**Background**

A regional service watches forests, coast and border land from the air. Crewed aircraft are too few for long daily patrols. It needs an unarmed, fixed-wing observation drone that flies from its own short paved or gravel strips and is towed between them. The service's technicians rig and maintain it.

**Goals**

- Carry the service's survey camera: 16 kg, 28 V, 120 W, in a case 220 x 200 x 180 mm on four M4 feet spaced 234 x 180 mm. Later payloads reach 20 kg.
- Give both camera lenses (76 and 50 mm across, 103 mm apart fore and aft) a clear view, 15° either side of straight down.
- Stay up for four hours on one filling.
- Fly at up to 150 km/h.
- Let ground crew stop the engine from outside, away from danger, while the controls stay powered.

**Constraints**

- 20 aircraft a year.
- At most 110 kg with the camera and without fuel, so that four people can lift it off soft ground.
- Assembled, it stands in a shelter 7.5 m wide, 5.3 m deep and 1.5 m high.
- For the road it goes on a trailer 1.7 m wide. Nothing taken off may be longer than 3.1 m.
- Flight load 3.8 g. Landings at up to 2 m/s of sink.
- It stands outdoors in rain, and may wait with its engine running at 35 °C.
- On-board supply is 28 V.
- The maker is a light-aircraft and machine firm. It has machining, sheet and tube work, welding, casting, plastics moulding and forming, woodworking, printing, painting and electronics, in house or close by. It does small hand lay-up in resin, but has no shop for moulded laminates.

**Design reasoning**

**What the aircraft weighs, and what that asks**

I start from mass. The camera takes 16 kg and fuel for four hours, with a reserve, about 20 kg. Adding up my pieces gives about 127 kg with camera and no fuel, still to be weighed, or 147 kg at take-off. I size spars and gear for 150 kg, because a starter is still to come. The 127 kg already break the 110 kg limit, and I return to that below.

A span of 6.6 m fits the shelter and gives about 3.9 m² of wing. The loading is 147 x 9.81 / 3.9 = 370 N/m². With a lift coefficient of 1.5, flaps down, it stalls near 20 m/s, which helps on a short strip. The take-off and landing runs are still to be worked out, and the service must say how long its strips are.

**Keeping the view clean and the balance steady**

A propeller in front would put exhaust and oil over the windows and push the camera back to where the fuel belongs. A tailless pusher frees the nose, but changing from a 16 to a 20 kg payload moves the balance, with the tank empty, by 4 x 1,274 / 131 = 39 mm, or 7% of the mean chord. A wing without a tail has little room for that. So I put the engine behind the pod and carry the tail on two booms. They stand 1,120 mm apart, which leaves 155 mm between the 740 mm propeller and each tube.

The camera sits ahead of the nose wheel. From the rear edge of the daylight lens, with the leg fully out, the tyre comes into view at about 18° behind vertical. The 28 litre tank lies under the wing, 32 mm from the balance point, so emptying it moves the balance by only 32 x 20 / 147 = 4 mm. The battery goes in the nose, where its 6.5 kg also serves as ballast.

**A wing that comes off at 760 mm**

The trailer allows a joint up to 850 mm from the centre line. I choose 760 mm, just outboard of the booms. Each panel's spar plugs about 245 mm into the centre spar and is held by two M8 bolts, reached through a cover under the boom. A blind-mate plug joins the wiring in the same push.

A 65 mm tube can't run to the tip: the section there is 33 mm deep. I step the 7075-T6 tube from 65 x 2.2 to 44 x 2 to 26 x 1.5 mm, with bonded bushes in the overlaps. At 3.8 g and 150 kg, the lift, spread by area, is 1,440 N/m². The wing's own weight works against it. Tubes, wood, skins and actuators are about 7 kg a panel, 1 m outside the joint, which takes 7 x 9.81 x 3.8 x 1 = 260 N m off there. Where the 65 mm tube ends, it is 3.6 x 9.81 x 3.8 x 0.74 = 100 N m. I count this relief only in these two places and at the wing bolts:

- At the joint, where the tube is ground to 64.6 mm: (2,300 - 260) N m / 5,970 mm³ = 342 MPa.
- Where the 65 mm tube ends and the 44 mm one carries alone: (1,000 - 100) / 2,650 = 340 MPa.
- Where the 44 mm tube ends and the 26 mm one carries alone: 218 / 669 = 326 MPa.
- In the 70 x 4 mm centre spar at the pod: 3,630 / 12,950 = 280 MPa.
- In its ends, bored out to 64.7 mm for the panels, with 100 N m from the tail: 2,920 / 9,100 = 321 MPa. The 9 mm bolt holes leave about 8,000 mm³, and the panel's weight takes off 7 x 9.81 x 3.8 x 1.23 = 320 N m: 2,600 / 8,000 = 325 MPa.

Against a yield near 480 MPa that is a factor of 1.4 to 1.5, and 1.7 in the centre spar at the pod, which must also bear the tail's load. So no tube is much too heavy.

For the skins, moulded carbon sandwich would be lightest, but we have no shop for it. Aluminium sheet would need press tools for the pod's double curves. Vacuum-formed ASA needs one simple tool a skin, which suits 20 aircraft a year. Each skin has to draw off its tool in one direction, so wing and tail split at the leading edge, where a glass tape joins the halves. ASA is soft, so laser-cut plywood ribs, spruce stringers and a web on the spar divide the upper wing skin, at its root mostly into strips 50 to 65 mm wide. The pod uses the same sheet over seven plywood frames and four square aluminium tubes. Wing tips, hatch sills and fin feet have sockets and seats inside, and are sintered in nylon.

**Booms and tail**

I take a lift coefficient of 0.8 on tailplane and fin together, at 47 m/s. Each boom then sees about 560 N m up and 660 N m sideways at its rear clamp, or 870 N m combined. A 70 x 1.2 mm tube of 7075 bears that at 870 / 4,390 = 198 MPa. A bonded sleeve keeps the thin tube round in both clamps. The locating dowel goes in the front clamp, where the boom has no bending stress.

The fin feet reach below the booms and serve as tail skids. They touch at about 13.5° nose up, with the propeller still some 150 mm clear of the ground.

**One actuator for eight jobs**

Fully down at 30 m/s, a flap asks 551 Pa x 0.185 m² x 0.124 m x 0.43 = 5.4 N m, where 0.43 is an assumed hinge-moment coefficient. For ailerons, rudders and elevator I estimate 4 N m at most at 47 m/s, still to be tested. A sealed 28 V actuator rated at 6 N m, 11 peak, covers all seven surfaces by these figures, through equal levers, and steers the nose wheel too. The flap leaves only about a tenth of the rated torque, so its coefficient must be measured before release; if it is higher, full flap needs a lower speed limit. With 36 mm of trail it holds 6 / 0.036 = 167 N of side force at the tyre, and its clutch slips at about 300 N, before the gears suffer.

The surfaces are routed from solid cedar. Built-up ones would be lighter, but each would need its own ribs and skins. Every hinge pin draws out through a notch, so a surface comes off without cutting anything.

**Landing on gravel**

Two separate sprung legs would need pivots and dampers. One leaf of 12 mm 7075 plate, cut and rolled, carries both main wheels. At 2 m/s and 150 kg each leg takes 150 J. Spread over about 540 cm³ of plate bent at even stress, that gives √(6 x 71,700 x 150,000 / 540,000), close to 350 MPa. I taper the legs to keep the stress even. The nose leg has a 9.3 N/mm coil spring, an oil damper and a rubber buffer. Its two bush seats are dowelled to one doubler, which keeps the bushes in line. Foam-filled tyres can't puncture.

**Engine, heat and fuel**

Level flight at 35 m/s, with an assumed lift-to-drag ratio of 10 and a propeller efficiency of 0.6, asks 1,442 / 10 x 35 / 0.6 = 8.4 kW. A bought 18 kW flat twin leaves about 4 m/s of climb. At 0.45 kg/kWh it burns 3.8 kg an hour.

Ram air fails while the aircraft waits on the ground. A fan on the crankshaft therefore draws air through belly inlets, a sealed baffle and a shroud round each cylinder. The engine droops on its rubber isolators, so I set the fan's duct 2 mm low. The cowl is PPSU for the heat, and the plywood firewall has a stainless facing.

All fuel lines enter on top of the tank, above the fuel. A closed frame with a rubber loom seal parts the tank bay from the avionics ahead of it, and the bay drains through the belly. The engine controller stays on the fuel side, on the firewall above the pump.

**Wiring**

A 1,200 W generator feeds the 28 V bus, buffered by a 40 Ah battery. One board fuses every branch separately; the actuators on one wing or tail loom share a fuse. Tail looms run inside the booms. The battery's plus and minus leads lie together, so that their fields cancel at the compass. The stop switch is on the left side, 1.7 m ahead of the propeller, and cuts only engine controller and pump.

**Order of building and service**

Frames go on the stringers with the tank between them, then steering head, equipment and engine, then the skins. The wing panels cure while bolted to their own centre wing, so the bolt holes line up. Four hatches and the two cowl halves give daily access. The tank is built in, and replacing it means opening the pod's structure. I chose that for an unbroken frame, but the service's technicians must still agree. If they don't, the pod needs a way out for the 510 x 290 mm tank, and none is drawn yet.

**Check against the brief**

- Camera and view: met, about 18° against 15°.
- 20 kg payload: met on strength of its tray, where each foot at 3.8 g gives 186 N x 30 mm / 90 mm³ = 62 MPa at the plunger switch's hole, against a yield of 240 MPa, but fuel is then limited to about 17 kg to stay within 150 kg once the starter is in.
- Four hours: about 5.3 h calculated, 4.5 h with the heavy payload, both before the generator's share of the power; to be tested. A starter can't take its weight from the fuel: with the heavy payload, four hours burn 4 x 3.8 = 15.2 of the 17 kg. The 150 kg for which spars and gear are sized leave 150 - 131 - 17 = 2 kg for it.
- 150 km/h: controls sized for 47 m/s; speed to be tested. The surfaces have no mass balance, so flutter needs a careful test.
- 110 kg: missed, by about 17 kg. That is the price of formed sheet and metal tube instead of laminate. Lifting takes five people. Can the service send a fifth, for 127 / 5 = 25 kg each? If not, the airframe must lose 17 kg, and whatever the starter named below adds.
- Shelter: met, 6.6 x 4.79 x 1.3 m.
- Trailer: met, 1.52 m wide; longest removed piece 2.8 m.
- 3.8 g: met by calculation for the spar tubes, which stay below yield. If the full tail load comes at the same moment, through the boom ribs it adds up to 560 / 0.283 x 0.32 = 630 N m, or 49 MPa, to the centre spar's 280. Their bonded joints, the plywood frame that holds them, skin wrinkling, and fatigue at the wing bolt holes on the tension side, are to be tested. Aircraft must also bear 1.5 times this load unbroken, and 7075 breaks at 540 MPa or so. The centre spar then sees 1.5 x (280 + 49) = 494 MPa; with a 2.8 mm wall it would be 1.5 x 4,260 / 9,550 = 669. The panel tube at the joint sees 1.5 x 342 = 513 MPa, a thin margin of 5%; the centre spar has 9%. Both rest on an assumed spread of lift and on estimated weights, so this strength isn't shown yet. Before release the lift along the span must be worked out and a panel weighed; if the moments grow, these tubes need thicker walls.
- 2 m/s landing: about 350 MPa in the bow; to be drop-tested. At 3 m/s it would pass yield: 1.5 x 346 = 519 MPa against 480.
- Rain: drains and sealed actuators are provided, and the servos are sealed too, because those of the wheel brakes sit in the open; to be tested.
- Waiting at 35 °C: to be tested.
- 28 V supply: met, camera, engine controller, radio, pump and autopilot take 120 + 60 + 30 + 25 + 8 = 243 W of the regulator's 28 x 30 = 840 W, and the battery helps with the actuators' peaks.
- Outside stop: met, 1.7 m ahead of the propeller, with the controls still powered.

Three more weak spots are my own choices. The bay must never fly empty: it needs 16 to 20 kg of camera or ballast for balance. The load holds down a plunger switch on the payload tray. While the plunger is up, the autopilot keeps the engine's stop line open, and the engine can't start. It reads the switch only before the start, so a bad contact can't stop the engine in the air. The switch feels a case, not its weight, so any other load must be weighed first. Its plunger stands 2 mm behind the 220 mm case, under a rim that I drew between the rear feet. That rim is still to be checked on the real camera: if the feet stand alone, nothing presses the plunger and the engine can't start, and the switch must move 5 mm forward, under the case. The exhausts are open stubs and the propeller tips run at 290 m/s, so it is loud. The service must still say how much noise it allows; less would need silencers, which aren't in the model, and a slower propeller. The engine is started from outside at its propeller, which demands a strict drill. It needs an electric starter, switched from ahead of the wing; its torque, current, leads and breaker are to be worked out, and its mass, for which 2 kg are left.

**No start by hand**

The model that follows still lacks the starter. That holds up its release. So do three things still to be found, the lift along the span, a panel's weight and the flap's coefficient, and the service's answers on a fifth lifter, the built-in tank, the length of its strips and the noise.

design.py (build123d, millimetres) builds the pieces and their assembly, and ends with product, the parts list, where each made piece names the folder of its shop programs. Part 1 of 5:

FILE: design.py
"""Twin-boom pusher observation drone: x to the nose, y to the left wing, z up from the ground."""

import contextlib
import functools
import math
from bisect import bisect
from types import SimpleNamespace

from build123d import *


FORE, AFT, LEFT, RIGHT, UP, DOWN = (Vector(v) for v in ((1, 0, 0), (-1, 0, 0), (0, 1, 0), (0, -1, 0), (0, 0, 1), (0, 0, -1)))
SIDES = {1: "left", -1: "right"}

# ---- Materials and fits
SKIN = "ASA"
COWLING = "PPSU"
CORE = "cedar"
PLY = "plywood"
STRONG = "aluminium 7075-T6"
ALLOY = "aluminium 6061-T6"
WHITE, NAVY = "#f2f2ee paint", "#16204a paint"
BOND = 0.16  # glue line
SEAM = 0.2  # between neighbouring skins
SLIP = 0.1  # between machined faces
FIT = 0.3  # on the diameter of a bonded seat that is laser-cut, printed or raw tube
PRESS = 0.02  # a hole is reamed this much under its dowel
LEAD_IN = 0.6  # chamfer on a bore
PITCH = {3: 0.5, 4: 0.7, 5: 0.8, 6: 1, 8: 1.25, 12: 1.75}
CLEAR = {3: 3.4, 4: 4.5, 5: 5.5, 6: 6.6, 8: 9}
WASHERS = {4: (4.3, 9, 0.8), 6: (6.4, 12, 1.6), 8: (8.4, 16, 1.6), 12: (13, 24, 2.5)}  # ISO 7089
NUTS = {3: (5.5, 2.4, 4), 4: (7, 3.2, 5), 6: (10, 5.2, 7), 8: (13, 6.8, 9.2), 12: (18, 10.8, 14.4)}  # ISO 10511: flats, hexagon, height
CAP_HEADS = {3: (5.5, 2.5), 4: (7, 3), 5: (8.5, 4), 6: (10, 5), 8: (13, 6)}  # ISO 4762: head, key
BUTTON_HEADS = {3: (5.7, 2), 4: (7.6, 2.5), 5: (9.5, 3), 6: (10.5, 4), 8: (14, 5)}  # ISO 7380
INSERT_D, INSERT_LENGTH = 5, 8
RIVET_NUT_D, RIVET_NUT = 6, 10

# ---- Pod
NOSE_X = 1775
NOSE_Z = 476
NOSE_JOINT_X = 1600
FIREWALL_X = -720
COWL_END_X = -1225
THRUST_Z = 750
BELLY_Z = 330
POD_WALL = 2.4
PANEL_Y = 125  # the sides meet the back and belly panels here
HATCH_X, FUEL_HATCH_X = (207, 1357), -68
SEAM_STRIP = SimpleNamespace(y=(112, 140), wall=1.5)  # bonded under the pod's seams; the hatches lie on the upper ones
# x, half width, belly, back, height of the widest line, fullness above, fullness below
POD_ROWS = [
    (NOSE_X, 0, NOSE_Z, NOSE_Z, NOSE_Z, 2.0, 2.0),
    (1745, 66, 420, 542, 478, 2.1, 2.3),
    (1665, 126, 372, 628, 488, 2.2, 2.6),
    (1540, 175, 341, 726, 508, 2.3, 2.9),
    (1390, 208, 332, 812, 536, 2.4, 3.1),
    (1210, 229, BELLY_Z, 871, 562, 2.5, 3.2),
    (990, 239, BELLY_Z, 888, 578, 2.6, 3.2),
    (700, 240, BELLY_Z, 874, 584, 2.6, 3.2),
    (420, 240, BELLY_Z, 868, 592, 2.6, 3.2),
    (200, 240, BELLY_Z, 893, 612, 2.6, 3.2),
    (-20, 240, BELLY_Z, 936, 645, 2.7, 3.2),
    (-280, 240, BELLY_Z, 953, 685, 2.8, 3.2),
    (-520, 240, 346, 960, 732, 2.7, 3.0),
    (FIREWALL_X, 237, 402, 954, THRUST_Z, 2.5, 2.6),
    (-880, 228, 472, 924, THRUST_Z, 2.3, 2.3),
    (-1020, 206, 550, 893, THRUST_Z, 2.2, 2.2),
    (-1140, 156, 624, 866, THRUST_Z, 2.1, 2.1),
    (COWL_END_X, 92, 676, 838, THRUST_Z, 2.0, 2.0),
]
POD_POINTS = 40  # round one section
FRAMES = {"firewall": (FIREWALL_X, 9), "rear": (-364, 9), "main": (-92, 12), "hatch": (183, 6), "middle": (573, 6), "gear": (963, 12), "front": (1375, 6)}  # aft face, thickness
FACING = 0.5  # stainless sheet on the firewall
STRINGER, STRINGER_WALL = 20, 1.5
LOWER_STRINGER = (120, 490)
UPPER_STRINGER = (190, 710)
TRAY_Z = LOWER_STRINGER[1] + STRINGER / 2
TRAY, TRAY_WIDTH = 4, 270
DECK_Z = TRAY_Z + TRAY
TRAYS = {"avionics": (195, 567), "converter": (835, 951), "payload": (1080, 1360), "battery": (1384, 1550)}
TRAY_SCREW = 30  # from its ends
FLOOR_X, FLOOR_LENGTH = (-223.5, 51.5), 255
SILLS = {"tank": (-80, -44, -56), "rear": (189, 231, 198, 219), "middle": (579, 603, 591), "gear": (939, 963, 951), "front": (1329, 1375, 1346, 1366), "nose": (1556, 1580, 1568)}  # from, to, screws
BELLY_SILLS = {"firewall": (-711, -687, -699), "keel": (-388, -364, -376)}
SILLS |= BELLY_SILLS
SILL_DEPTH, SILL_SCREW_Y = 12, 95
COWL_FLANGE = SimpleNamespace(length=26, depth=14, z=(600, 885), screws=(625, 725, 775, 860), fixings=(675, 820))
COWL_INLETS = SimpleNamespace(x=-778, y=(-98, 0, 98), d=88)  # in the keel
FIREWALL_PORTS = {"generator": (-85, 870), "engine": (85, 870), "fuel": (85, 610)}
GROMMET_D = 20
OVER_TANK_Z, UNDER_TANK_Z, DECK_RUN_Z = 740, 430, 600
BATTERY_PAIR = SimpleNamespace(z=640, pitch=5.5)  # plus and minus lie together, so that their fields cancel at the compass
# the looms that pass the hatch frame, over the tank: y, diameter
LANES = {
    "left wing": (100, 6), "left tail": (88, 5), "left brake": (77, 3), "throttle": (65, 3), "fuel level": (52, 3),
    "right wing": (-100, 6), "right tail": (-88, 5), "right brake": (-77, 3), "generator": (-65, 8), "engine": (-52, 5),
}  # fmt: skip
LANE_SLOT, LOOM_SEAL = (76, 70, 14), 3  # y, width, height
DAY_PORT = SimpleNamespace(x=-35, d=120, pane=4, lens=76)  # x from the camera's middle
INFRARED_PORT = SimpleNamespace(x=68, d=75, pane=3, lens=50)
PANE_Z, BEZEL_Z, LENS_Z = BELLY_Z + 7, BELLY_Z + 12, BELLY_Z + 17
SWITCH_AT, BREAKER_AT, FILLER_AT, FILLER_D = (470, 590), (1300, 640), (104, 650), 16  # on the left side
VENT_AT, STATIC_AT, VENT_D, BARB = (150, 540), (760, 600), 6, 20  # the tank's vent on the left side, a static port on each
DRAIN_X = (-60, 160)  # in the belly under the tank
PUMP_DRAIN_X, COWL_DRAIN_X = -392, -834  # at the lowest points behind the keel sill and behind the baffle's seal
PITOT_D, PITOT_LENGTH = 8, 60

# ---- Wing
TIP_Y = 3300
CAP_Y = 3140  # the fixed tip begins
AILERON_Y = 2270
JOINT_Y = 760  # transport joint
BOOM_Y = 560
ROOT_Y = 120
WING_WALL = 1.4
# station, leading edge x and height, chord, drop to the trailing edge, camber, thickness, trailing edge
CENTRE_ROWS = [
    (ROOT_Y, 140, 816, 715, 6, 15, 150, 3.2),
    (340, 147, 792, 728, 17, 27, 132, 3.2),
    (BOOM_Y, 153, 773, 732, 28, 38, 116, 3.2),
    (JOINT_Y, 155, 770, 715, 24, 41, 102, 3.2),
]
CENTRE_HEEL_Z = 745  # a flat under the trailing edge, on which the upper skin stands to be trimmed
PANEL_ROWS = [CENTRE_ROWS[-1], (TIP_Y, 114, 770, 384, 15, 23, 33, 6)]
HINGE_LINE = ((-424, JOINT_Y), (-194, CAP_Y))
SPAR_X, SPAR_Z = -35, 790
CENTRE_SPAR = (70, 4)  # diameter, wall
PANEL_SPARS = [(65, 2.2, 515, 1560), (44, 2, 1400, 2450), (26, 1.5, 2320, 3200)]  # diameter, wall, from, to
SOCKET_D, SOCKET_PLAY, SPAR_NOSE = 64.7, 0.1, 8  # the centre spar's ends are bored and honed, and the root spars ground to them
BUSH_LENGTH = 25
WING_BOLT_Y, PLUG_LENGTH, PLUG_BORE = (530, 555), 52, 36
SADDLE_WASHER = 3
REAR_BEAM = SimpleNamespace(x=-318, z=795, d=50, wall=2)  # takes the booms' moment to the pod
DRAG_PIN = SimpleNamespace(x=-310, z=788, d=16, wall=2, y=(610, 1070))
BLOCK_Y, BLOCK_WIDTH = 180, 20
ROOT_BLOCK_BOLTS, REAR_BLOCK_BOLTS = 40, 32  # above and below the beam
LOOM_X, LOOM_Z, LOOM_HOLE = -110, 790, 20
CONNECTOR = 25  # length of each half of the wing connector
ROOT_RIB_Y = 270
COLLAR_FLANGE, COLLAR_FLAT = 11, 7  # of the centre wing's collars, from their tube; the flat clears the lower skin
RIB = 4
RIB_Y = [JOINT_Y + 3, 1060, 1360, 1640, 1960, 2290, 2640, 3120]
WING_STRINGER = SimpleNamespace(width=4, depth=(16, 5), first=JOINT_Y + 1, long=2374, short=1208)
# place as a part of the chord, upper (1) or lower skin, length
WING_STRINGERS = [
    *((share, 1, WING_STRINGER.long) for share in (0.1, 0.19, 0.42, 0.49, 0.64)), (0.19, -1, WING_STRINGER.long),
    *((share, side, WING_STRINGER.short) for share, side in ((0.34, 1), (0.565, 1), (0.34, -1), (0.47, -1))),
]  # fmt: skip
NOSE_TAPE, TAPE = 10, 0.3  # how far back the tape inside each leading edge reaches; its thickness
WEB = 4  # rear spars
TENON = 8
PRINT_WALL = 1.6
COVER_WALL = 2

# ---- Booms and tail
BOOM_D, BOOM_WALL, BOOM_Z = 70, 1.2, 788
BOOM_X = (-2650, -135)
SADDLE_X, SADDLE_LENGTH, SADDLE_WIDTH, SADDLE_HEIGHT = (-155, -270), 30, 110, 43
SADDLE_SCREWS = [(-8, 32), (8, 32)]
BOOM_DECK, BOOM_DECK_SCREWS = 2, [(x, y) for x in (-7, 7) for y in (-28, 28)]
BOOM_SLEEVE = SimpleNamespace(d=BOOM_D - 2 * BOOM_WALL - FIT, bore=63, length=200)
CLAMP_GAP, CLAMP_WALL, CLAMP_EAR, CLAMP_SCREW, CLAMP_COVER_X = 0.5, 4.5, 16, (-5, 47), 9
BOOM_PLUG = SimpleNamespace(d=16, back=20, entry=(24, 16))  # the socket's length behind its cap; the lead's entry, inboard and forward
FIN_PLUG = 8  # length of each half
BOOM_COVER = (-155, 300, SADDLE_WIDTH)  # x, length, width
TAIL_X = -3015
TAIL_HINGE_X = -2915
TAIL_WALL = 1.05
FIN_BOTTOM_Z, FIN_FOOT_Z, FIN_TOP_Z = 614, 850, 1258
TAIL_Z = 1280
TAIL_Y = 500  # the tailplane's tips begin
TAIL_TIP_Y = 630
FIN_ROWS = [(FIN_FOOT_Z, -2586, 0, 429, 0, 0, 47, 3), (FIN_TOP_Z, -2708, 0, 307, 0, 0, 35, 3)]
FOOT_ROWS = [(FIN_BOTTOM_Z, -2630, 0, 385, 0, 0, 26, 3), (632, -2595, 0, 420, 0, 0, 38, 3), (665, -2572, 0, 443, 0, 0, 45, 3), (725, -2562, 0, 453, 0, 0, 48, 3), (BOOM_Z, -2570, 0, 445, 0, 0, 48, 3), FIN_ROWS[0]]
FOOT_KEEL = [(-2730, FIN_BOTTOM_Z - 0.5), (-2830, 617), (-2920, 624)]  # its heel is the tail skid, and meets the ground before the rudder
FOOT_FLOOR_Z, FOOT_DRAIN_X = 648, -2700  # the hollow foot drains ahead of the skid
SLEEVE = [(0, -2528), (36.3, -2528), (37.5, -2542), (37.5, -2660), (31, -2740), (12, -2870), (0, -2870)]  # radius, x: the boom fades into the fin
TAIL_ROWS = [(y, -2685, TAIL_Z, 330, 0, 0, 39, 3) for y in (-TAIL_TIP_Y, TAIL_TIP_Y)]
TAIL_SPAR = SimpleNamespace(x=-2845, d=22, wall=1.5, foot=740, half=540)
TAIL_LOOM_X, TAIL_LOOM_HOLE = -2790, 14
TAIL_LEAD_X, TAIL_LEAD_HOLE = 92, 8  # ahead of the hinge, where the elevator's lead passes the rudder's actuator
TAIL_BOLT_X = (-2755, -2868)
FIN_RIB_Z, FIN_CAP = 1130, 8
TAIL_RIB_Y = (-TAIL_Y + 8, -190, 190, TAIL_Y - 8)
TAIL_NOSE_R = 13  # of rudders and elevator

# ---- Moving surfaces. span and hinges: stations; droop: as it stands; travel: up and down; slope: of its flat underside; tilt: of its linkage
FLAP = SimpleNamespace(span=(JOINT_Y + 18, AILERON_Y - 2), hinges=(880, 1280, 1680, 2080), drive=1560, droop=8, travel=(0, 30), slope=3, tilt=2, lean=-13, speed=20)
AILERON = SimpleNamespace(span=(AILERON_Y + 2, CAP_Y - 12), hinges=(2375, 2720, 3065), drive=2540, droop=40, travel=(-20, 40), slope=6, tilt=4, lean=-13, speed=150)
RUDDER = SimpleNamespace(span=(636, FIN_TOP_Z - 2), hinges=(720, 960, 1200), drive=1040, droop=0, travel=(-25, 25), slope=-6.6, tilt=0, lean=6.6, speed=150)
ELEVATOR = SimpleNamespace(span=(-TAIL_Y + 2, TAIL_Y - 2), hinges=(-420, -140, 140, 420), drive=0, droop=0, travel=(-25, 25), slope=-6.6, tilt=0, lean=6.6, speed=150)
RUDDER_RAKE = 20  # its lower edge rises aft
TRAILING_EDGE = 3
LIP = 0.7  # the skins end this many nose radii ahead of the hinge
HINGE_REACH, LUG, HINGE_PIN = 28, 3, 3
HINGE_PLATE = SimpleNamespace(thickness=3, width=40, z=(-7.5, 11))
FORK_WIDTH, FORK_HEIGHT, FORK_X = 10, 8, (-20, 4.5)
PIN_NOTCH = SimpleNamespace(y=(-6, 19), width=8.4)  # in the surface's nose, where a hinge pin is drawn: the centres of its corners
LINK, HORN_R, SERVO_R, LEVER = 114, 36, 30, 4  # pushrod centres, lever radii and thickness
HORN_TAB = (-52, -6, -3)  # from, to, top
BALL_WIDTH, LINK_THREAD, ROD_END = 8, 12, 21
ACTUATOR = SimpleNamespace(x=(-14, 55), thickness=28, length=102, lever=9, screws=[(x, y) for x in (16, 46) for y in (-7, 7)], posts=[(20, -20), (20, -82)], socket=(20, 0, -114))
LEVER_AT = ACTUATOR.lever - RIB / 2  # from the middle of its rib
BAY = (128, -45, 110, 160)  # the opening under an actuator: centre and size
BAY_POST = 8.5
SERVO = SimpleNamespace(x=(-10, 30), width=20, z=(-27, 10), lug=2.5, lever=14, screws=[(x, y) for x in (-14, 34) for y in (-5, 5)], socket=(-10, 0, -20))  # standard servo, lugs 48 x 10

# ---- Landing gear
STRUT_X, TRAIL = 1015, 36
DROOP, STROKE = 10, 50  # out and in from where the leg stands under its load
STRUT_D, JOURNAL_D, STRUT_BORE, PISTON_D, SEAT_D = 42, 36, 30, 25, 42
CROWN_Z, CROWN_LENGTH, FORK_GAP, FORK_PLATE, CROWN_SCREW_X, SPIGOT_D = (174, 198), 80, 56, 5, 22, 20
BUFFER, GLAND_FLANGE, GLAND_LENGTH, WIPER_D, WIPER, PISTON_RING = 8, 6, 16, 33, 4, 20
STRUT_Z = (CROWN_Z[1] + BUFFER + STROKE + GLAND_FLANGE, 557)
SEAT_Z, SEAT_HEIGHT, SEAT_BOLT_Y, SEAT_DOWEL_Y, SEAT_DOWEL, BUSH_FLANGE = (360, 530), 20, 29, 18, 4, 2.6
SPRING_Z = (390, 540)
NOSE_SPRING = dict(wire=4, outer=29, active_coils=18, free_length=175)
SHOCK = SimpleNamespace(d=19, rod=8, length=90, stud=10, collar=3)
GUIDE_PIN_Z, DOWEL = 293, 6
STEERING_ARM, STEERING_SCREW_Y, STEERING_LINK, STEERING_SKEW = 6, 12.5, 70, 20
STEERING_PLATE_SCREWS = [(-29, -8), (-29, 8)]
NOSE_WHEEL = SimpleNamespace(d=150, width=46, rim=80, boss=42, bolts=29)
MAIN_WHEEL = SimpleNamespace(d=200, width=50, rim=100, boss=56, bolts=37)  # tyre 200 x 50
HUB_HALF, HUB_WEB, RIM_WALL, RIM_FLANGE, TYRE_GRIP = 22, 4, 3, 6, 1
AXLE_D, BEARING_D, BEARING_WIDTH = 15, 35, 11  # bearing 6202
HUB_BORE, HUB_RING = 30, 16
SPACER_D, COLLAR = 20, FORK_GAP / 2 - HUB_HALF
BOW = SimpleNamespace(x=-245, top=344, thickness=12, width=180, foot=70, flat=92, radius=100, angle=21, knee=130, end=72, bolts=70)
AXLE_X = BOW.x - (BOW.width - BOW.foot) / 2  # the legs' rear edge is straight
GEAR_BEAM, GEAR_BEAM_WIDTH, GEAR_BEAM_Y, DOUBLER = 30, 20, 80, 3
BRAKE_PLATE, HUB_AT, STUB_D = 4, 39, 12  # outward from the bow's foot
BRAKE_DOWEL_Z = 20
DISC_D, DISC, DISC_BORE, DISC_SCREW_R, CARRIER = 100, 2, 36, 23, 16
CALIPER_X, CALIPER_SCREW, CALIPER_LEVER, BRAKE_SERVO_Z = -48, 17, 58, 62
BRAKE_TRAVEL, CALIPER_TRAVEL = 110, 10  # the servo's arm ends near dead centre
SPRING_POST, POST_NECK = 6, 2.4  # to the middle of its groove; the groove's diameter
BRAKE_SERVO_X = CALIPER_X - CALIPER_LEVER + SERVO_R

# ---- Power plant
PROP_X, PROP_HUB, PROP_BORE, PROP_BOLT_R, PROP_ANGLE, CRUSH, PROP_FLANGE = -1253, 40, 20, 29, 35, 5, 12
# radius, chord, thickness, blade angle, fullness, how far the thickness moves forward
PROP_ROWS = [(0, 90, 50, 0, 4, 0), (35, 82, 48, 0, 3.8, 0), (75, 60, 25, 24, 2.4, 0.1), (125, 63, 15, 29, 2, 0.3), (190, 62, 11, 21, 2, 0.3), (260, 54, 8, 16, 2, 0.3), (325, 42, 6, 13, 2, 0.3), (370, 26, 4, 11, 2, 0.3)]
ENGINE_X = -855  # its mounting face
CYLINDERS = {1: -125, -1: -95}
ISOLATOR_D, ISOLATOR, MOUNT_R, ISOLATOR_ANGLE = 40, 25, 88, 50  # the angle above and below the cylinders
MOUNT_PLATE, MOUNT_FOOT_R, MOUNT_BOLT_R, MOUNT_TUBE = 4, 135, 163, (16, 1.5)
BAFFLE = SimpleNamespace(thickness=1, gap=3, bore=132, window_y=139, window=(66, 96), seal=2)
SHROUD = SimpleNamespace(y=(79, 178), half=54, mouth=19, exit=40, seal=8, flange=12)  # round each cylinder
FAN = SimpleNamespace(d=180, hub=80, x=(-322, -300), blades=7, gap=6, sag=2, wall=2)  # x from the engine's mounting face; its duct lies lower by the sag of the isolators
EXHAUST = SimpleNamespace(y=100, z=-56, d=32, wall=1.5, flange=4, screws=27, length=190, sleeve=52, gap=5, bare=12, cuff=(34, 11))
THROTTLE_AT, THROTTLE_PLATE_Y, THROTTLE_SCREW_X = (-155, 80), 26, (-118, -96)
TANK = SimpleNamespace(x=-86, length=510, width=290, height=215, radius=35, wall=3, mouth=60, draft=3)  # 28 litres
TANK_PLATE = SimpleNamespace(x=74, d=96, screw_r=39, screws=6, thickness=4, gasket=2, squeeze=0.4, barb_r=19)
STRAP_X, STRAP_WIDTH, STRAP = (-230, 5), 25, 1.5

# ---- Equipment: where it stands, and its case
UNITS = {
    "autopilot": ((250, 0), (60, 110, 35)),
    "regulator": ((503, -58), (84, 96, 50)),
    "radio": ((503, 58), (84, 96, 32)),
    "battery": ((1467, 0), (130, 216, 135)),
    "converter": ((893, -78), (60, 50, 22)),
    "camera": ((1220, 0), (220, 200, 180)),
    "controller": ((0, 800), (110, 80, 32)),
    "pump": ((0, 670), (110, 50, 42)),
    "header": ((0, 505), (110, 60, 70)),
}
FIREWALL_UNITS = ("controller", "pump", "header")
UNIT_FLANGE, UNIT_LUG = 3, 14
DAMPER = 15
MAST_AT, MAST = (893, 98), 270
BAY_SWITCH_X = 1108  # in the payload tray, under the rim between the load's rear feet, 2 behind its case
BOARD_X, BOARD_SIZE, BOARD, STANDOFF = 368, (120, 180), 1.6, 10
BOARD_HOLES = [(x, y) for x in (-54, 54) for y in (-84, 0, 84)]
# the board's sockets
SOCKETS = {
    "battery": (44, 22), "regulator": (44, -22), "camera": (44, 66), "radio": (44, 48), "converter": (44, -48), "switch": (44, -66),
    "left wing": (-42, 48), "left tail": (-42, 32), "autopilot": (-28, 12), "engine": (-42, -14), "right tail": (-42, -32), "right wing": (-42, -48),
    "steering": (-42, 66), "fuel level": (-14, 78), "bay switch": (14, 78), "left brake": (-34, -80), "right brake": (-10, -80), "throttle": (14, -80),
}  # fmt: skip


# ======== Curves and sections
def steps(first, last, count):
    """count + 1 values, evenly spaced."""
    return [first + (last - first) * k / count for k in range(count + 1)]


def batten(rows):
    """A fair curve through rows: a function of their first column that gives the others."""
    knots = [row[0] for row in rows]
    gaps = [b - a for a, b in zip(knots, knots[1:])]
    columns = []
    for values in list(zip(*rows))[1:]:
        ratio, bend = [0.0], [0.0]
        for k in range(1, len(gaps)):
            pivot = 2 * (gaps[k - 1] + gaps[k]) - gaps[k - 1] * ratio[-1]
            kink = (values[k + 1] - values[k]) / gaps[k] - (values[k] - values[k - 1]) / gaps[k - 1]
            bend.append((6 * kink - gaps[k - 1] * bend[-1]) / pivot)
            ratio.append(gaps[k] / pivot)
        bend.append(0.0)
        for k in reversed(range(len(gaps))):
            bend[k] -= ratio[k] * bend[k + 1]
        columns.append((values, bend))

    def at(place):
        k = min(max(bisect(knots, place) - 1, 0), len(gaps) - 1)
        t = (place - knots[k]) / gaps[k]
        s = 1 - t
        return [s * v[k] + t * v[k + 1] + ((s**3 - s) * b[k] + (t**3 - t) * b[k + 1]) * gaps[k] ** 2 / 6 for v, b in columns]

    return at


pod_lines = batten([(math.sqrt(NOSE_X - row[0]), *row[1:]) for row in POD_ROWS])


def pod_point(x, angle, inset=0.0):
    """The pod's surface at x, angle degrees round from the keel, or inset under it."""
    half, belly, back, widest, above, below = pod_lines(math.sqrt(NOSE_X - x))
    across, up = math.sin(math.radians(angle)), -math.cos(math.radians(angle))
    power = (above + below) / 2 + (above - below) / 2 * up
    reach = (abs(across) ** power + abs(up) ** power) ** (-1 / power)
    middle, rise = (back + belly) / 2, reach * up
    point = Vector(x, half * reach * across, middle + (back - middle) * rise + (widest - middle) * (1 - rise**2))
    if inset:
        tangent = (pod_point(x, angle + 0.1) - pod_point(x, angle - 0.1)).normalized()
        outward = Vector(0, tangent.Z, -tangent.Y)
        slope = (point - pod_point(x - 0.1, angle)).dot(outward) / 0.1
        point -= outward * inset * math.hypot(1, slope)
    return point


def solve(rising, value, low, high):
    """Where a rising function reaches value."""
    for _ in range(30):
        middle = (low + high) / 2
        low, high = (middle, high) if rising(middle) < value else (low, middle)
    return low


def pod_width(x, z, inset=0.0):
    """Half the pod's width at x and z."""
    return pod_point(x, solve(lambda a: pod_point(x, a, inset).Z, z, 0, 180), inset).Y


def pod_height(x, y, side, inset=0.0):
    """The height of the pod's back (side 1) or belly (side -1) at x and y."""
    start = 90 + 90 * side
    return pod_point(x, start - side * solve(lambda a: pod_point(x, start - side * a, inset).Y, abs(y), 0, 90), inset).Z


def ring_face(points):
    return Face(Wire([Edge.make_spline(points, periodic=True, parameters=list(range(len(points) + 1)))]))


def pod_section(x, inset=0.0):
    return ring_face([pod_point(x, angle, inset) for angle in steps(0, 360, POD_POINTS)[:-1]])


def pod_spot(x, y=None, z=None, side=1):
    """The tangent plane of the pod's back (side 1) or belly at y, or of its left side at z."""
    angle = solve(lambda a: pod_point(x, a).Z, z, 0, 180) if y is None else solve(lambda a: -side * pod_point(x, a).Y, -side * y, 90 * side, 180 + 90 * side)
    point = pod_point(x, angle)
    lengthwise, around = pod_point(x + 0.1, angle) - point, pod_point(x, angle + 0.01) - point
    return Plane(point, x_dir=lengthwise, z_dir=around.cross(lengthwise))


@functools.cache
def pod_body(x0, x1, inset=0.0):
    """The pod between two stations, as a solid."""
    return Solid.make_loft([pod_section(x, inset).outer_wire() for x in steps(x0, x1, max(round((x1 - x0) / 50), 4))])


@functools.cache
def pod_shell(x0, x1, outer=0.0, inner=POD_WALL):
    """A layer of the pod's wall between two stations."""
    return pod_body(x0, x1, outer).cut(pod_body(x0 - 1, x1 + 1, inner))


def span_box(x=(-4000, 4000), y=(-4000, 4000), z=(-4000, 4000)):
    """A box between pairs of limits."""
    return Solid.make_box(*(abs(b - a) for a, b in (x, y, z)), Plane((min(x), min(y), min(z))))


class Foil:
    """A wing, fin or tailplane. A station is y, or z on a fin; side 1 is its upper or left face."""

    def __init__(self, rows, wall, upright=False, seam=SEAM):
        self.lines, self.wall, self.upright, self.seam = batten(rows), wall, upright, seam

    def place(self, x, station, height):
        return Vector(x, height, station) if self.upright else Vector(x, station, height)

    def flat(self, station, u, inset=0.0):
        """x and height of the section; u runs from -1 (trailing edge, below) over 0 (nose) to 1."""
        nose_x, nose_height, chord, drop, camber, thickness, edge = self.lines(station)
        along = u * u
        x = nose_x - chord * along
        height = nose_height - drop * along + camber * math.sin(math.pi * along) + 1.3 * thickness * u * (1 - along) + edge / 2 * u**3
        if inset:
            (x0, h0), (x1, h1) = self.flat(station, u - 0.001), self.flat(station, u + 0.001)
            run = math.hypot(x1 - x0, h1 - h0)
            x, height = x - inset * (h1 - h0) / run, height + inset * (x1 - x0) / run
        return x, height

    def u_at(self, station, x):
        nose_x, _, chord, *_ = self.lines(station)
        return math.sqrt((nose_x - x) / chord)

    def height(self, station, x, side, inset=0.0):
        u = solve(lambda u: -self.flat(station, side * u, inset)[0], -x, 0, 1.1)
        return self.flat(station, side * u, inset)[1]

    def middle(self, station, x):
        return (self.height(station, x, 1) + self.height(station, x, -1)) / 2

    def point(self, station, u, inset=0.0):
        x, height = self.flat(station, u, inset)
        return self.place(x, station, height)

    def curve(self, station, u0, u1, inset=0.0, count=16):
        tangents = [(self.point(station, u + 0.001, inset) - self.point(station, u - 0.001, inset)) * (500 * (u1 - u0) / count) for u in (u0, u1)]
        return Edge.make_spline([self.point(station, u, inset) for u in steps(u0, u1, count)], tangents, parameters=list(range(count + 1)), scale=False)

    def section(self, station, inset=0.0, end=1.0):
        """The whole section, back to u = end."""
        upper, lower = self.curve(station, 0, end, inset), self.curve(station, -end, 0, inset)
        return Face(Wire([lower, upper, Edge.make_line(upper @ 1, lower @ 0)]))

    def skin_section(self, station, side, end=1.0, wall=None):
        """The wall of one face, from half a seam off the nose."""
        start = side * self.seam / 2 / (1.3 * self.lines(station)[5])
        outer, inner = self.curve(station, start, side * end), self.curve(station, side * end, start, wall or self.wall)
        return Face(Wire([outer, Edge.make_line(outer @ 1, inner @ 0), inner, Edge.make_line(inner @ 1, outer @ 0)]))

    def tape_section(self, station):
        """The tape that joins both faces inside the nose."""
        end, inset = math.sqrt(NOSE_TAPE / self.lines(station)[2]), self.wall + BOND
        outer, inner = self.curve(station, -end, end, inset), self.curve(station, end, -end, inset + TAPE)
        return Face(Wire([outer, Edge.make_line(outer @ 1, inner @ 0), inner, Edge.make_line(inner @ 1, outer @ 0)]))

    def rib(self, station, thickness, rear_x):
        """The outline, on XZ, of a plate that fits inside the skins from behind the nose tape back to rear_x."""
        faces, inset = (station - thickness / 2, station + thickness / 2), self.wall + BOND
        front_x = min(self.flat(face, 0, inset)[0] for face in faces) - NOSE_TAPE - 2
        places = [front_x - (front_x - rear_x) * (0.25 * u + 0.75 * u * u) for u in steps(0, 1, 20)]
        upper, lower = (Edge.make_spline([Vector(x, 0, side * min(side * self.height(face, x, side, inset) for face in faces)) for x in places]) for side in (1, -1))
        return Face(Wire([upper, Edge.make_line(upper @ 1, lower @ 1), lower, Edge.make_line(lower @ 0, upper @ 0)]))


CENTRE = Foil(CENTRE_ROWS, WING_WALL)
PANEL = Foil(PANEL_ROWS, WING_WALL, seam=2 * SEAM)
FIN = Foil(FIN_ROWS, TAIL_WALL, upright=True, seam=2 * SEAM)
FOOT = Foil(FOOT_ROWS, PRINT_WALL, upright=True)
TAIL = Foil(TAIL_ROWS, TAIL_WALL, seam=2 * SEAM)


class Hinge:
    """A hinge line midway between the faces of a foil, through two places (x, station)."""

    def __init__(self, foil, first, last, nose=None):
        self.foil, self.first, self.nose = foil, first[1], nose
        self.start, end = (foil.place(x, station, foil.middle(station, x)) for x, station in (first, last))
        self.rate = (end - self.start) / (last[1] - first[1])
        self.axis = self.rate.normalized()
        self.forward = self.axis.cross(RIGHT if foil.upright else UP).normalized()
        self.top = -1 if foil.upright else 1  # the face away from the horn

    def point(self, station):
        return self.start + self.rate * (station - self.first)

    def frame(self, station, droop=0.0):
        """X forward, Y along the hinge; droop turns the trailing edge toward the horn."""
        return pitched(Plane(self.point(station), x_dir=self.forward, z_dir=self.forward.cross(self.axis)), droop)

    def run(self, first, last):
        return (last - first) * self.rate.length

    def radius(self, station):
        x = self.point(station).X
        return self.nose or round((self.foil.height(station, x, 1) - self.foil.height(station, x, -1)) / 2 - 0.5, 1)

    def chord(self, station):
        return round(self.point(station).X - self.foil.flat(station, 1)[0])

    def ahead(self, station, distance):
        """x of a line that runs so far ahead of the hinge."""
        return self.point(station).X + distance / self.forward.X

    def lip(self, station):
        return self.ahead(station, LIP * self.radius(station))

    def room(self, station, x, y, side, inset):
        """Z, in the frame at station, of the skin's inside over its place x, y."""
        frame, z = self.frame(station), 0.0
        for _ in range(2):
            point = frame.from_local_coords((x, y, z))
            there = point.Z if self.foil.upright else point.Y
            z = frame.to_local_coords(self.foil.place(point.X, there, self.foil.height(there, point.X, side * self.top, inset))).Z
        return z


def pitched(frame, angle):
    """The frame with its X turned toward its Z."""
    c, s = math.cos(math.radians(angle)), math.sin(math.radians(angle))
    return Plane(frame.origin, x_dir=frame.x_dir * c + frame.z_dir * s, z_dir=frame.z_dir * c - frame.x_dir * s)


def sided(thing, side):
    """A point, direction or frame of the left side, on the side given."""
    if isinstance(thing, Plane):
        return Plane(sided(thing.origin, side), x_dir=sided(thing.x_dir, side), z_dir=sided(thing.z_dir, side))
    x, y, z = thing
    return Vector(x, side * y, z)


def polar(radius, count, first=90):
    return [(radius * math.cos(math.radians(a)), radius * math.sin(math.radians(a))) for a in steps(first, first + 360, count)[:-1]]


WING_HINGE = Hinge(PANEL, *HINGE_LINE)
FIN_HINGE = Hinge(FIN, (TAIL_HINGE_X, FIN_FOOT_Z), (TAIL_HINGE_X, FIN_TOP_Z), TAIL_NOSE_R)
TAIL_HINGE = Hinge(TAIL, (TAIL_HINGE_X, -TAIL_Y), (TAIL_HINGE_X, TAIL_Y), TAIL_NOSE_R)
FLAP.line, AILERON.line, RUDDER.line, ELEVATOR.line = WING_HINGE, WING_HINGE, FIN_HINGE, TAIL_HINGE


# ======== Features, and the list of pieces
PIECES = {}
DRILLED = []


def listed(entry):
    """Enters a piece in the list under its function's name; the shape keeps its table of holes."""

    def enter(make):
        @functools.cache
        @functools.wraps(make)
        def built():
            first = len(DRILLED)
            shape = make()
            shape.holes = DRILLED[first:]
            return shape

        folder = make.__name__.removeprefix("make_")
        built.title = folder.replace("_", " ").capitalize()
        PIECES[built.title] = (built, entry if "bought" in entry else {"folder": folder, **entry})
        return built

    return enter


def made(material, finish, **words):
    return listed({"material": material, "finish": finish, **words})


def bought(name, finish, grams=None, **words):
    return listed({"bought": name, "finish": finish, **({"grams": grams} if grams else {}), **words})


def rod(d, start, end):
    way = Vector(end) - Vector(start)
    return Solid.make_cylinder(d / 2, way.length, Plane(start, z_dir=way))


def drill(d, depth, way, points, kind="drill", blind=False):
    """Holes from points on the surface; kind is drill, ream or tap. A blind one ends in the drill's point."""
    cutters = []
    for point in map(Vector, points):
        core, deep = (d - PITCH[d], depth + 3 * PITCH[d] * blind) if kind == "tap" else (d, depth)
        cutters.append(rod(d, point - way, point + way * depth))
        if blind:
            if deep > depth:
                cutters.append(rod(core, point, point + way * deep))
            cutters.append(Solid.make_cone(core / 2, 0, 0.3 * core, Plane(point + way * deep, z_dir=way)))
        DRILLED.append(SimpleNamespace(at=point, way=way, d=d, depth=depth, core=core, deep=deep, kind=kind, blind=blind))
    add(cutters, mode=Mode.SUBTRACT)


def tap(d, depth, way, points, blind=False):
    drill(d, depth, way, points, "tap", blind)


def ream(d, depth, way, points):
    drill(d, depth, way, points, "ream")


def lead_in(part, bore):
    chamfer(part.edges().filter_by(GeomType.CIRCLE).filter_by(lambda edge: abs(2 * edge.radius - bore) < 0.01), LEAD_IN)


def outline(points, plane=Plane.XY):
    return Face(Wire.make_polygon([plane.from_local_coords(point) for point in points]))


def turn(profile, mode=Mode.ADD):
    """Revolves (radius, z) corners about Z."""
    revolve(outline(profile, Plane.XZ), Axis.Z, mode=mode)


def ring_profile(outer, bore, length, edge=0.4):
    r, b = outer / 2, bore / 2
    return [(b + edge, 0), (r - edge, 0), (r, edge), (r, length - edge), (r - edge, length), (b + edge, length), (b, length - edge), (b, edge)]


def tube(d, wall, length):
    """A length of round tube along Z."""
    with BuildSketch() as section:
        Circle(d / 2)
        Circle(d / 2 - wall, mode=Mode.SUBTRACT)
    extrude(section.sketch, length)


def window(frame, x, y, length, width, radius, depth=200):
    """A prism with round corners along the frame's Z."""
    face = Face.make_rect(length, width)
    face = face.fillet_2d(radius, face.vertices())
    return Solid.extrude(frame.location * Pos(x, y, -depth) * face, frame.z_dir * 2 * depth)


def plate(face, thickness, holes=()):
    """A plate about XZ, with round holes (x, z, diameter)."""
    extrude(face, thickness / 2, dir=LEFT, both=True)
    if holes:
        add([rod(d, (x, -thickness, z), (x, thickness, z)) for x, z, d in holes], mode=Mode.SUBTRACT)


def mirrored(make):
    """The right-hand piece to a left-hand one."""
    first = len(DRILLED)
    left = make()
    DRILLED[first:] = [SimpleNamespace(**{**vars(hole), "at": sided(hole.at, -1), "way": sided(hole.way, -1)}) for hole in left.holes]
    with BuildPart() as part:
        mirror(left, about=Plane.XZ)
    return part.part


# ======== Pod
def front_of(frame):
    return sum(FRAMES[frame])


def sill_spots(sill):
    return [pod_spot(x, y=hand * SILL_SCREW_Y, side=-1 if sill in BELLY_SILLS else 1) for x in SILLS[sill][2:] for hand in SIDES]


def hatch_spots(strip):
    return [spot for sill in SILLS for spot in sill_spots(sill) if STRIPS[strip][0] < spot.origin.X < STRIPS[strip][1]]


ENGINE_BAY_X = FIREWALL_X - FACING
COWL_SPOTS = [pod_spot(ENGINE_BAY_X - COWL_FLANGE.length / 2, z=z) for z in COWL_FLANGE.screws]
COWL_FIXINGS = [(round(pod_width(ENGINE_BAY_X, z, POD_WALL + COWL_FLANGE.depth + 2)), z) for z in COWL_FLANGE.fixings]
MOUNT_BOLTS = [(y, THRUST_Z + z) for y, z in polar(MOUNT_BOLT_R, 4)]
SWITCH_SPOT, BREAKER_SPOT, FILLER_SPOT, VENT_SPOT, STATIC_SPOT = (pod_spot(x, z=z) for x, z in (SWITCH_AT, BREAKER_AT, FILLER_AT, VENT_AT, STATIC_AT))
CAMERA_X, CAMERA_PORTS = UNITS["camera"][0][0], (DAY_PORT, INFRARED_PORT)
BOW_GAP = (BOW.x - BOW.width / 2 - 12, BOW.x + BOW.width / 2 + 2)  # the brake leads leave behind the bow
POD_X = (FIREWALL_X, NOSE_JOINT_X - SEAM)
STRIPS = {"spine": (POD_X[0], FUEL_HATCH_X - 0.5), "fuel hatch": (FUEL_HATCH_X, HATCH_X[0] - 0.5), "main hatch": HATCH_X, "battery hatch": (HATCH_X[1] + 0.5, POD_X[1]), "belly hatch": (POD_X[0], BOW_GAP[0]), "belly": (BOW_GAP[1], POD_X[1])}
SEAM_STRIP_X = {1: (front_of("firewall") + 1, NOSE_JOINT_X - 21), -1: (BOW_GAP[1], NOSE_JOINT_X - 21)}
COWL_X = (COWL_END_X, FIREWALL_X - 0.6)


def unit_holes(unit, placed=True):
    (x, y), (length, width, _) = UNITS[unit]
    return [(x * placed + i * (length + UNIT_LUG) / 2, y * placed + k * (width / 2 - 10)) for i in SIDES for k in SIDES]


def side_skin(side):
    add(pod_shell(*POD_X))
    split(bisect_by=Plane((0, PANEL_Y + SEAM / 2, 0), z_dir=LEFT))
    ways = [(SPAR_X, SPAR_Z, CENTRE_SPAR[0] + 2), (REAR_BEAM.x, REAR_BEAM.z, REAR_BEAM.d + 2), (LOOM_X, LOOM_Z, LOOM_HOLE + 4)]
    if side < 0:
        mirror(about=Plane.XZ, mode=Mode.REPLACE)
    for x, z, d in ways:
        drill(d, 70, RIGHT * side, [(x, side * 245, z)])
    static = sided(STATIC_SPOT, side)
    drill(VENT_D + FIT, POD_WALL + 1, -static.z_dir, [static.origin])


@made(SKIN, WHITE)
def make_side_skin_left():
    with BuildPart() as part:
        side_skin(1)
        for d, spot in ((6, SWITCH_SPOT), (12, BREAKER_SPOT), (FILLER_D, FILLER_SPOT), (VENT_D, VENT_SPOT)):
            drill(d + FIT, POD_WALL + 1, -spot.z_dir, [spot.origin])
    return part.part


@made(SKIN, WHITE)
def make_side_skin_right():
    with BuildPart() as part:
        side_skin(-1)
    return part.part


def pod_strip(name, side, gap=SEAM / 2):
    """A panel of the back (side 1) or the belly."""
    add(pod_shell(*STRIPS[name]))
    add(span_box(y=(gap - PANEL_Y, PANEL_Y - gap), z=(520, 520 + side * 600)), mode=Mode.INTERSECT)


@made(SKIN, WHITE)
def make_spine():
    with BuildPart() as part:
        pod_strip("spine", 1)
    return part.part


def drain(x):
    drill(VENT_D, 10, UP, [(x, 0, round(pod_height(x, 0, -1)) - 2)])


def hatch(strip, side=1, drains=()):
    with BuildPart() as part:
        pod_strip(strip, side, 0.4)
        for spot in hatch_spots(strip):
            drill(CLEAR[4], POD_WALL + 1, -spot.z_dir, [spot.origin])
        for x in drains:
            drain(x)
    return part.part


@made(SKIN, WHITE)
def make_main_hatch():
    return hatch("main hatch")


@made(SKIN, WHITE)
def make_battery_hatch():
    return hatch("battery hatch")


@made(SKIN, WHITE)
def make_fuel_hatch():
    """Gives the way to the tank's plate and hoses."""
    return hatch("fuel hatch")


@made(SKIN, WHITE)
def make_belly():
    with BuildPart() as part:
        pod_strip("belly", -1)
        for x, d in ((STRUT_X, STRUT_D + 6), *((CAMERA_X + port.x, port.d - 2) for port in CAMERA_PORTS), *((x, VENT_D) for x in DRAIN_X)):
            drill(d, 10, UP, [(x, 0, BELLY_Z)])
    return part.part


@made(SKIN, WHITE)
def make_belly_hatch():
    """Gives the way to the fuel pump and its filter, the engine controller and the engine mount's bolts."""
    return hatch("belly hatch", -1, [PUMP_DRAIN_X])


def seam_strip(side):
    with BuildPart() as part:
        add(pod_shell(*SEAM_STRIP_X[side], POD_WALL + BOND, POD_WALL + BOND + SEAM_STRIP.wall))
        add(span_box(y=SEAM_STRIP.y, z=(520, 520 + side * 600)), mode=Mode.INTERSECT)
    return part.part


@made(SKIN, "white plastic")
def make_upper_seam_strip_left():
    return seam_strip(1)


@made(SKIN, "white plastic")
def make_upper_seam_strip_right():
    return mirrored(make_upper_seam_strip_left)


@made(SKIN, "white plastic")
def make_lower_seam_strip_left():
    return seam_strip(-1)


@made(SKIN, "white plastic")
def make_lower_seam_strip_right():
    return mirrored(make_lower_seam_strip_left)


def cowl_half(side):
    add(pod_shell(*COWL_X))
    split(bisect_by=Plane((0, 0, THRUST_Z + side * SEAM), z_dir=UP * side))
    for spot in (sided(spot, hand) for spot in COWL_SPOTS for hand in SIDES if (spot.origin.Z - THRUST_Z) * side > 0):
        drill(CLEAR[4], POD_WALL + 1, -spot.z_dir, [spot.origin])


@made(COWLING, "#f2f2ee plastic")
def make_upper_cowl():
    with BuildPart() as part:
        cowl_half(1)
    return part.part


@made(COWLING, "#f2f2ee plastic")
def make_lower_cowl():
    with BuildPart() as part:
        cowl_half(-1)
        inlets = [(COWL_INLETS.x, y, COWL_INLETS.d) for y in COWL_INLETS.y]
        for x, y, d in inlets + [(ENGINE_X + x, side * EXHAUST.y, EXHAUST.sleeve + 2 * EXHAUST.gap) for side, x in CYLINDERS.items()]:
            drill(d, 90, UP, [(x, y, round(pod_height(x, y, -1)) - 35)])
        drain(COWL_DRAIN_X)
    return part.part


def fan_ring(side):
    """Half the fan's duct, with a wall that closes the cowl round it and a lip that is bonded to the cowl."""
    rear, front, under = ENGINE_X + FAN.x[0] - 1, ENGINE_X + FAN.x[1] + 5, POD_WALL + BOND
    bore, axis = FAN.d + 2 * FAN.gap, lambda x: (x, 0, THRUST_Z - FAN.sag)
    with BuildPart() as part:
        add(pod_body(rear, front + 12, under))
        add(pod_body(front, front + 13, under + FAN.wall), mode=Mode.SUBTRACT)
        add(span_box(x=(rear - 1, front - FAN.wall)).cut(rod(bore + 2 * FAN.wall, axis(rear - 2), axis(front))), mode=Mode.SUBTRACT)
        add(rod(bore, axis(rear - 1), axis(front + 1)), mode=Mode.SUBTRACT)
        split(bisect_by=Plane((0, 0, THRUST_Z + side * SEAM), z_dir=UP * side))
    return part.part


@made("PA12", "black plastic")
def make_upper_fan_ring():
    return fan_ring(1)


@made("PA12", "black plastic")
def make_lower_fan_ring():
    return fan_ring(-1)


def nose_sections(tip, rear, inset):
    return [pod_section(NOSE_X - root**2, inset) for root in steps(math.sqrt(tip), math.sqrt(NOSE_X - rear), 10)]


@made("PA12", WHITE)
def make_nose_cap():
    """Its lip is bonded inside the two sides and the belly; the boss holds the pitot port."""
    lip_x, under = NOSE_JOINT_X - 20, POD_WALL + BOND
    with BuildPart() as part:
        loft(nose_sections(0.5, NOSE_JOINT_X, 0))
        add(pod_body(lip_x, NOSE_JOINT_X + 3, under))
        loft(nose_sections(12, NOSE_JOINT_X + 6, 2), mode=Mode.SUBTRACT)
        add(pod_body(lip_x - 1, NOSE_JOINT_X + 8, under + 2), mode=Mode.SUBTRACT)
        add(rod(18, (NOSE_X - 40, 0, NOSE_Z), (NOSE_X - 8, 0, NOSE_Z)))
        add(rod(PITOT_D + FIT, (NOSE_X - 50, 0, NOSE_Z), (NOSE_X, 0, NOSE_Z)), mode=Mode.SUBTRACT)
    return part.part


def frame_outline(name):
    """What fits inside the skin at both faces of a frame, on YZ."""
    points = []
    for angle in steps(0, 360, 2 * POD_POINTS)[:-1]:
        aft, fore = (pod_point(x, angle, POD_WALL + BOND) for x in (FRAMES[name][0], front_of(name)))
        tangent = pod_point(aft.X, angle + 0.1) - pod_point(aft.X, angle)
        inner = aft if (fore - aft).dot(Vector(0, tangent.Z, -tangent.Y)) > 0 else fore
        points.append(Vector(0, inner.Y, inner.Z))
    return ring_face(points)


def seam_notches(name):
    """Where the seam strips cross a frame, on YZ."""
    faces, inset = (FRAMES[name][0], front_of(name)), POD_WALL + 2 * BOND + SEAM_STRIP.wall
    for side in (side for side, (first, _) in SEAM_STRIP_X.items() if first < faces[0]):
        floor = [(y, side * min(side * pod_height(x, y, side, inset) for x in faces)) for y in steps(SEAM_STRIP.y[0] - FIT, SEAM_STRIP.y[1] + FIT, 4)]
        for hand in SIDES:
            edge = Edge.make_spline([Vector(0, hand * y, z) for y, z in floor])
            corners = [edge @ 1, edge @ 1 + UP * side * 30, edge @ 0 + UP * side * 30, edge @ 0]
            yield Face(Wire([edge, *(Edge.make_line(a, b) for a, b in zip(corners, corners[1:]))]))


def frame_plate(name, openings, holes=(), stringers=(LOWER_STRINGER, UPPER_STRINGER), thickness=None):
    """openings: (width, bottom, top) on the centre line; holes: (y, z, diameter)."""
    thickness = thickness or FRAMES[name][1]
    extrude(frame_outline(name), thickness, dir=FORE)
    for notch in seam_notches(name):
        extrude(notch, 20, both=True, mode=Mode.SUBTRACT)
    with BuildSketch(Plane.YZ) as cuts:
        for width, bottom, top in openings:
            with Locations((0, (bottom + top) / 2)):
                RectangleRounded(width, top - bottom, 20)
        for y, z in stringers:
            with Locations((y, z), (-y, z)):
                Rectangle(STRINGER + FIT, STRINGER + FIT)
        for y, z, d in (hole for hole in holes if hole[2] >= 0.75 * thickness):
            with Locations((y, z)):
                Circle(d / 2)
    extrude(cuts.sketch, 20, both=True, mode=Mode.SUBTRACT)
    for y, z, d in (hole for hole in holes if hole[2] < 0.75 * thickness):
        drill(d, thickness, FORE, [(0, y, z)])


def both_sides(holes):
    return [(side * y, z, d) for y, z, d in holes for side in SIDES]


GEAR_BEAM_Z = BOW.top + GEAR_BEAM / 2
FIREWALL_HOLES = [
    *((y, z, CLEAR[8]) for y, z in MOUNT_BOLTS),
    *((y, z, GROMMET_D) for y, z in FIREWALL_PORTS.values()),
    *((y, z, CLEAR[4]) for unit in FIREWALL_UNITS for y, z in unit_holes(unit)),
    *both_sides((y, z, CLEAR[4]) for y, z in COWL_FIXINGS),
]


@made(PLY, "plywood")
def make_firewall():
    with BuildPart() as part:
        frame_plate("firewall", [], FIREWALL_HOLES)
    return part.part


@made("stainless steel 304", "stainless steel")
def make_firewall_facing():
    with BuildPart() as part:
        frame_plate("firewall", [], FIREWALL_HOLES, (), FACING)
    return part.part


@made(PLY, "plywood")
def make_rear_frame():
    bolts = [(GEAR_BEAM_Y, GEAR_BEAM_Z, CLEAR[8]), *((BLOCK_Y, REAR_BEAM.z + k * REAR_BLOCK_BOLTS, CLEAR[6]) for k in SIDES)]
    with BuildPart() as part:
        frame_plate("rear", [(170, 400, 470), (290, 530, 755), (220, 800, 895)], both_sides(bolts))
    return part.part


@made(PLY, "plywood")
def make_main_frame():
    bolts = [(GEAR_BEAM_Y, GEAR_BEAM_Z, CLEAR[8]), *((BLOCK_Y, SPAR_Z + k * ROOT_BLOCK_BOLTS, CLEAR[8]) for k in SIDES)]
    with BuildPart() as part:
        frame_plate("main", [(170, 395, 455), (TANK.width + 14, TRAY_Z - 1, 755), (200, 830, 890)], both_sides(bolts))
    return part.part


@made(PLY, "plywood")
def make_hatch_frame():
    """A closed wall between the petrol and the electrics; the tank's bay is aired and drained through the belly."""
    y, width, height = LANE_SLOT
    with BuildPart() as part:
        frame_plate("hatch", [])
        add([window(Plane.YZ, side * y, OVER_TANK_Z, width, height, 5) for side in SIDES], mode=Mode.SUBTRACT)
    return part.part


@made("rubber NBR", "black rubber")
def make_loom_seal():
    """The looms are drawn through it before their plugs are fitted."""
    y, width, height = LANE_SLOT
    with BuildPart() as part:
        with BuildSketch(Plane.YZ):
            RectangleRounded(2 * y + width + 20, height + 20, 8)
            for lane, d in LANES.values():
                with Locations((lane, 0)):
                    Circle(d / 2, mode=Mode.SUBTRACT)
        extrude(amount=LOOM_SEAL)
    return part.part


@made(PLY, "plywood")
def make_middle_frame():
    with BuildPart() as part:
        frame_plate("middle", [(200, 375, 460), (310, 520, 770)])
    return part.part


@made(PLY, "plywood")
def make_gear_frame():
    holes = [(115, 420, 70), *((SEAT_BOLT_Y, z + SEAT_HEIGHT / 2, CLEAR[6]) for z in SEAT_Z)]
    with BuildPart() as part:
        frame_plate("gear", [(300, 565, 785)], both_sides(holes))
    return part.part


@made(PLY, "plywood")
def make_front_frame():
    with BuildPart() as part:
        frame_plate("front", [(180, 380, 460), (250, 520, 715)], stringers=[LOWER_STRINGER])
    return part.part


def stringer(length):
    with BuildSketch(Plane.YZ) as section:
        Rectangle(STRINGER, STRINGER)
        Rectangle(STRINGER - 2 * STRINGER_WALL, STRINGER - 2 * STRINGER_WALL, mode=Mode.SUBTRACT)
    extrude(section.sketch, length)


def tray_screws(name):
    return [(x, side * LOWER_STRINGER[0]) for x in (TRAYS[name][0] + TRAY_SCREW, TRAYS[name][1] - TRAY_SCREW) for side in SIDES]

@made(ALLOY, "aluminium")
def make_lower_stringer():
    with BuildPart() as part:
        stringer(TRAYS["battery"][1] - FIREWALL_X)
        drill(RIVET_NUT_D, STRINGER_WALL, DOWN, [(x - FIREWALL_X, 0, STRINGER / 2) for name in TRAYS for x, y in tray_screws(name) if y > 0])
    return part.part


@made(ALLOY, "aluminium")
def make_upper_stringer():
    with BuildPart() as part:
        stringer(front_of("gear") - FIREWALL_X)
    return part.part


def insert_seat(point, outward):
    return rod(INSERT_D, point + outward, point - outward * (INSERT_LENGTH + 2))


def under_skin(spot):
    return spot.origin - spot.z_dir * POD_WALL


def inside_skin(spot):
    """On the skin's inner face, Z into the pod."""
    return Plane(spot.offset(-POD_WALL - SLIP).origin, x_dir=spot.x_dir, z_dir=-spot.z_dir)


def sill(name):
    """A bow behind a hatch, with a heat-set insert for each screw."""
    with BuildPart() as part:
        add(pod_shell(*SILLS[name][:2], POD_WALL + SLIP, POD_WALL + SILL_DEPTH))
        add(span_box(y=(1 - SEAM_STRIP.y[0], SEAM_STRIP.y[0] - 1), z=(600, 0 if name in BELLY_SILLS else 1000)), mode=Mode.INTERSECT)
        add([insert_seat(under_skin(spot), spot.z_dir) for spot in sill_spots(name)], mode=Mode.SUBTRACT)
    return part.part


@made("PA12", "light grey plastic")
def make_tank_sill():
    return sill("tank")


@made("PA12", "light grey plastic")
def make_rear_sill():
    return sill("rear")


@made("PA12", "light grey plastic")
def make_middle_sill():
    return sill("middle")


@made("PA12", "light grey plastic")
def make_gear_sill():
    return sill("gear")


@made("PA12", "light grey plastic")
def make_front_sill():
    return sill("front")


@made("PA12", "light grey plastic")
def make_nose_sill():
    return sill("nose")


@made("PA12", "light grey plastic")
def make_firewall_sill():
    return sill("firewall")


@made("PA12", "light grey plastic")
def make_keel_sill():
    return sill("keel")


@made("PA12", "light grey plastic")
def make_cowl_flange_left():
    rear = ENGINE_BAY_X - COWL_FLANGE.length
    with BuildPart() as part:
        add(pod_shell(rear, ENGINE_BAY_X, POD_WALL + 0.05, POD_WALL + COWL_FLANGE.depth))
        add(span_box(y=(100, 300), z=COWL_FLANGE.z), mode=Mode.INTERSECT)
        add([rod(16, (ENGINE_BAY_X, y, z), (ENGINE_BAY_X - 18, y, z)) for y, z in COWL_FIXINGS])
        add([insert_seat(under_skin(spot), spot.z_dir) for spot in COWL_SPOTS], mode=Mode.SUBTRACT)
        add([insert_seat(Vector(ENGINE_BAY_X, y, z), FORE) for y, z in COWL_FIXINGS], mode=Mode.SUBTRACT)
    return part.part


@made("PA12", "light grey plastic")
def make_cowl_flange_right():
    return mirrored(make_cowl_flange_left)


@made("PA12", "black plastic")
def make_window_bezel():
    discs = lambda more, z=BELLY_Z: [rod(port.d + more, (CAMERA_X + port.x, 0, z), (CAMERA_X + port.x, 0, BEZEL_Z)) for port in CAMERA_PORTS]
    with BuildPart() as part:
        add([*discs(24), span_box((CAMERA_X + DAY_PORT.x, CAMERA_X + INFRARED_PORT.x), (-INFRARED_PORT.d / 2 - 11, INFRARED_PORT.d / 2 + 11), (BELLY_Z, BEZEL_Z))])
        add(pod_body(CAMERA_X - 130, CAMERA_X + 130, POD_WALL + BOND), mode=Mode.INTERSECT)
        add(discs(-2 - 2 * BOND))
        add(discs(-12) + discs(2, PANE_Z), mode=Mode.SUBTRACT)
    return part.part


def pane(port):
    with BuildPart() as part:
        add(rod(port.d, (0, 0, 0), (0, 0, port.pane)))
    return part.part


@bought("optical window 120 x 4", "clear", 113, material="glass")
def make_window_glass():
    return pane(DAY_PORT)


@bought("germanium window 75 x 3, hard coated, for 8 to 14 um", "dark grey paint", 71)
def make_infrared_window():
    return pane(INFRARED_PORT)


# ======== Centre wing and booms
BOOM_RIB_Y = [BOOM_Y + k * (SADDLE_WIDTH + RIB) / 2 for k in (-1, 1)]
JOINT_RIB_Y = 2 * JOINT_Y - RIB_Y[0]
CENTRE_HALF = JOINT_Y - 0.5
SPAR_SOCKETS = [sorted(CENTRE_HALF + side * y for y in (PANEL_SPARS[0][2] - SPAR_NOSE, CENTRE_HALF)) for side in SIDES]
REAR_BEAM_HALF = BOOM_RIB_Y[0] + 8
CENTRE_STATIONS = steps(ROOT_Y - 10, JOINT_Y - SEAM / 2, 10)
BOOM_COVER_SCREWS = [(x + CLAMP_COVER_X, BOOM_Y + side * CLAMP_SCREW[1]) for x in SADDLE_X for side in SIDES]


@made(STRONG, "aluminium")
def make_centre_spar():
    """The panels' spars plug into its ends, greased."""
    d, wall = CENTRE_SPAR
    with BuildPart() as part:
        tube(d, wall, 2 * CENTRE_HALF)
        add([rod(SOCKET_D, (0, 0, first), (0, 0, last)) for first, last in SPAR_SOCKETS], mode=Mode.SUBTRACT)
        drill(CLEAR[8], wall + 2, FORE, [(-d / 2, 0, CENTRE_HALF + side * y) for y in WING_BOLT_Y for side in SIDES])
    return part.part


@made(STRONG, "aluminium")
def make_rear_beam():
    with BuildPart() as part:
        tube(REAR_BEAM.d, REAR_BEAM.wall, 2 * REAR_BEAM_HALF)
    return part.part
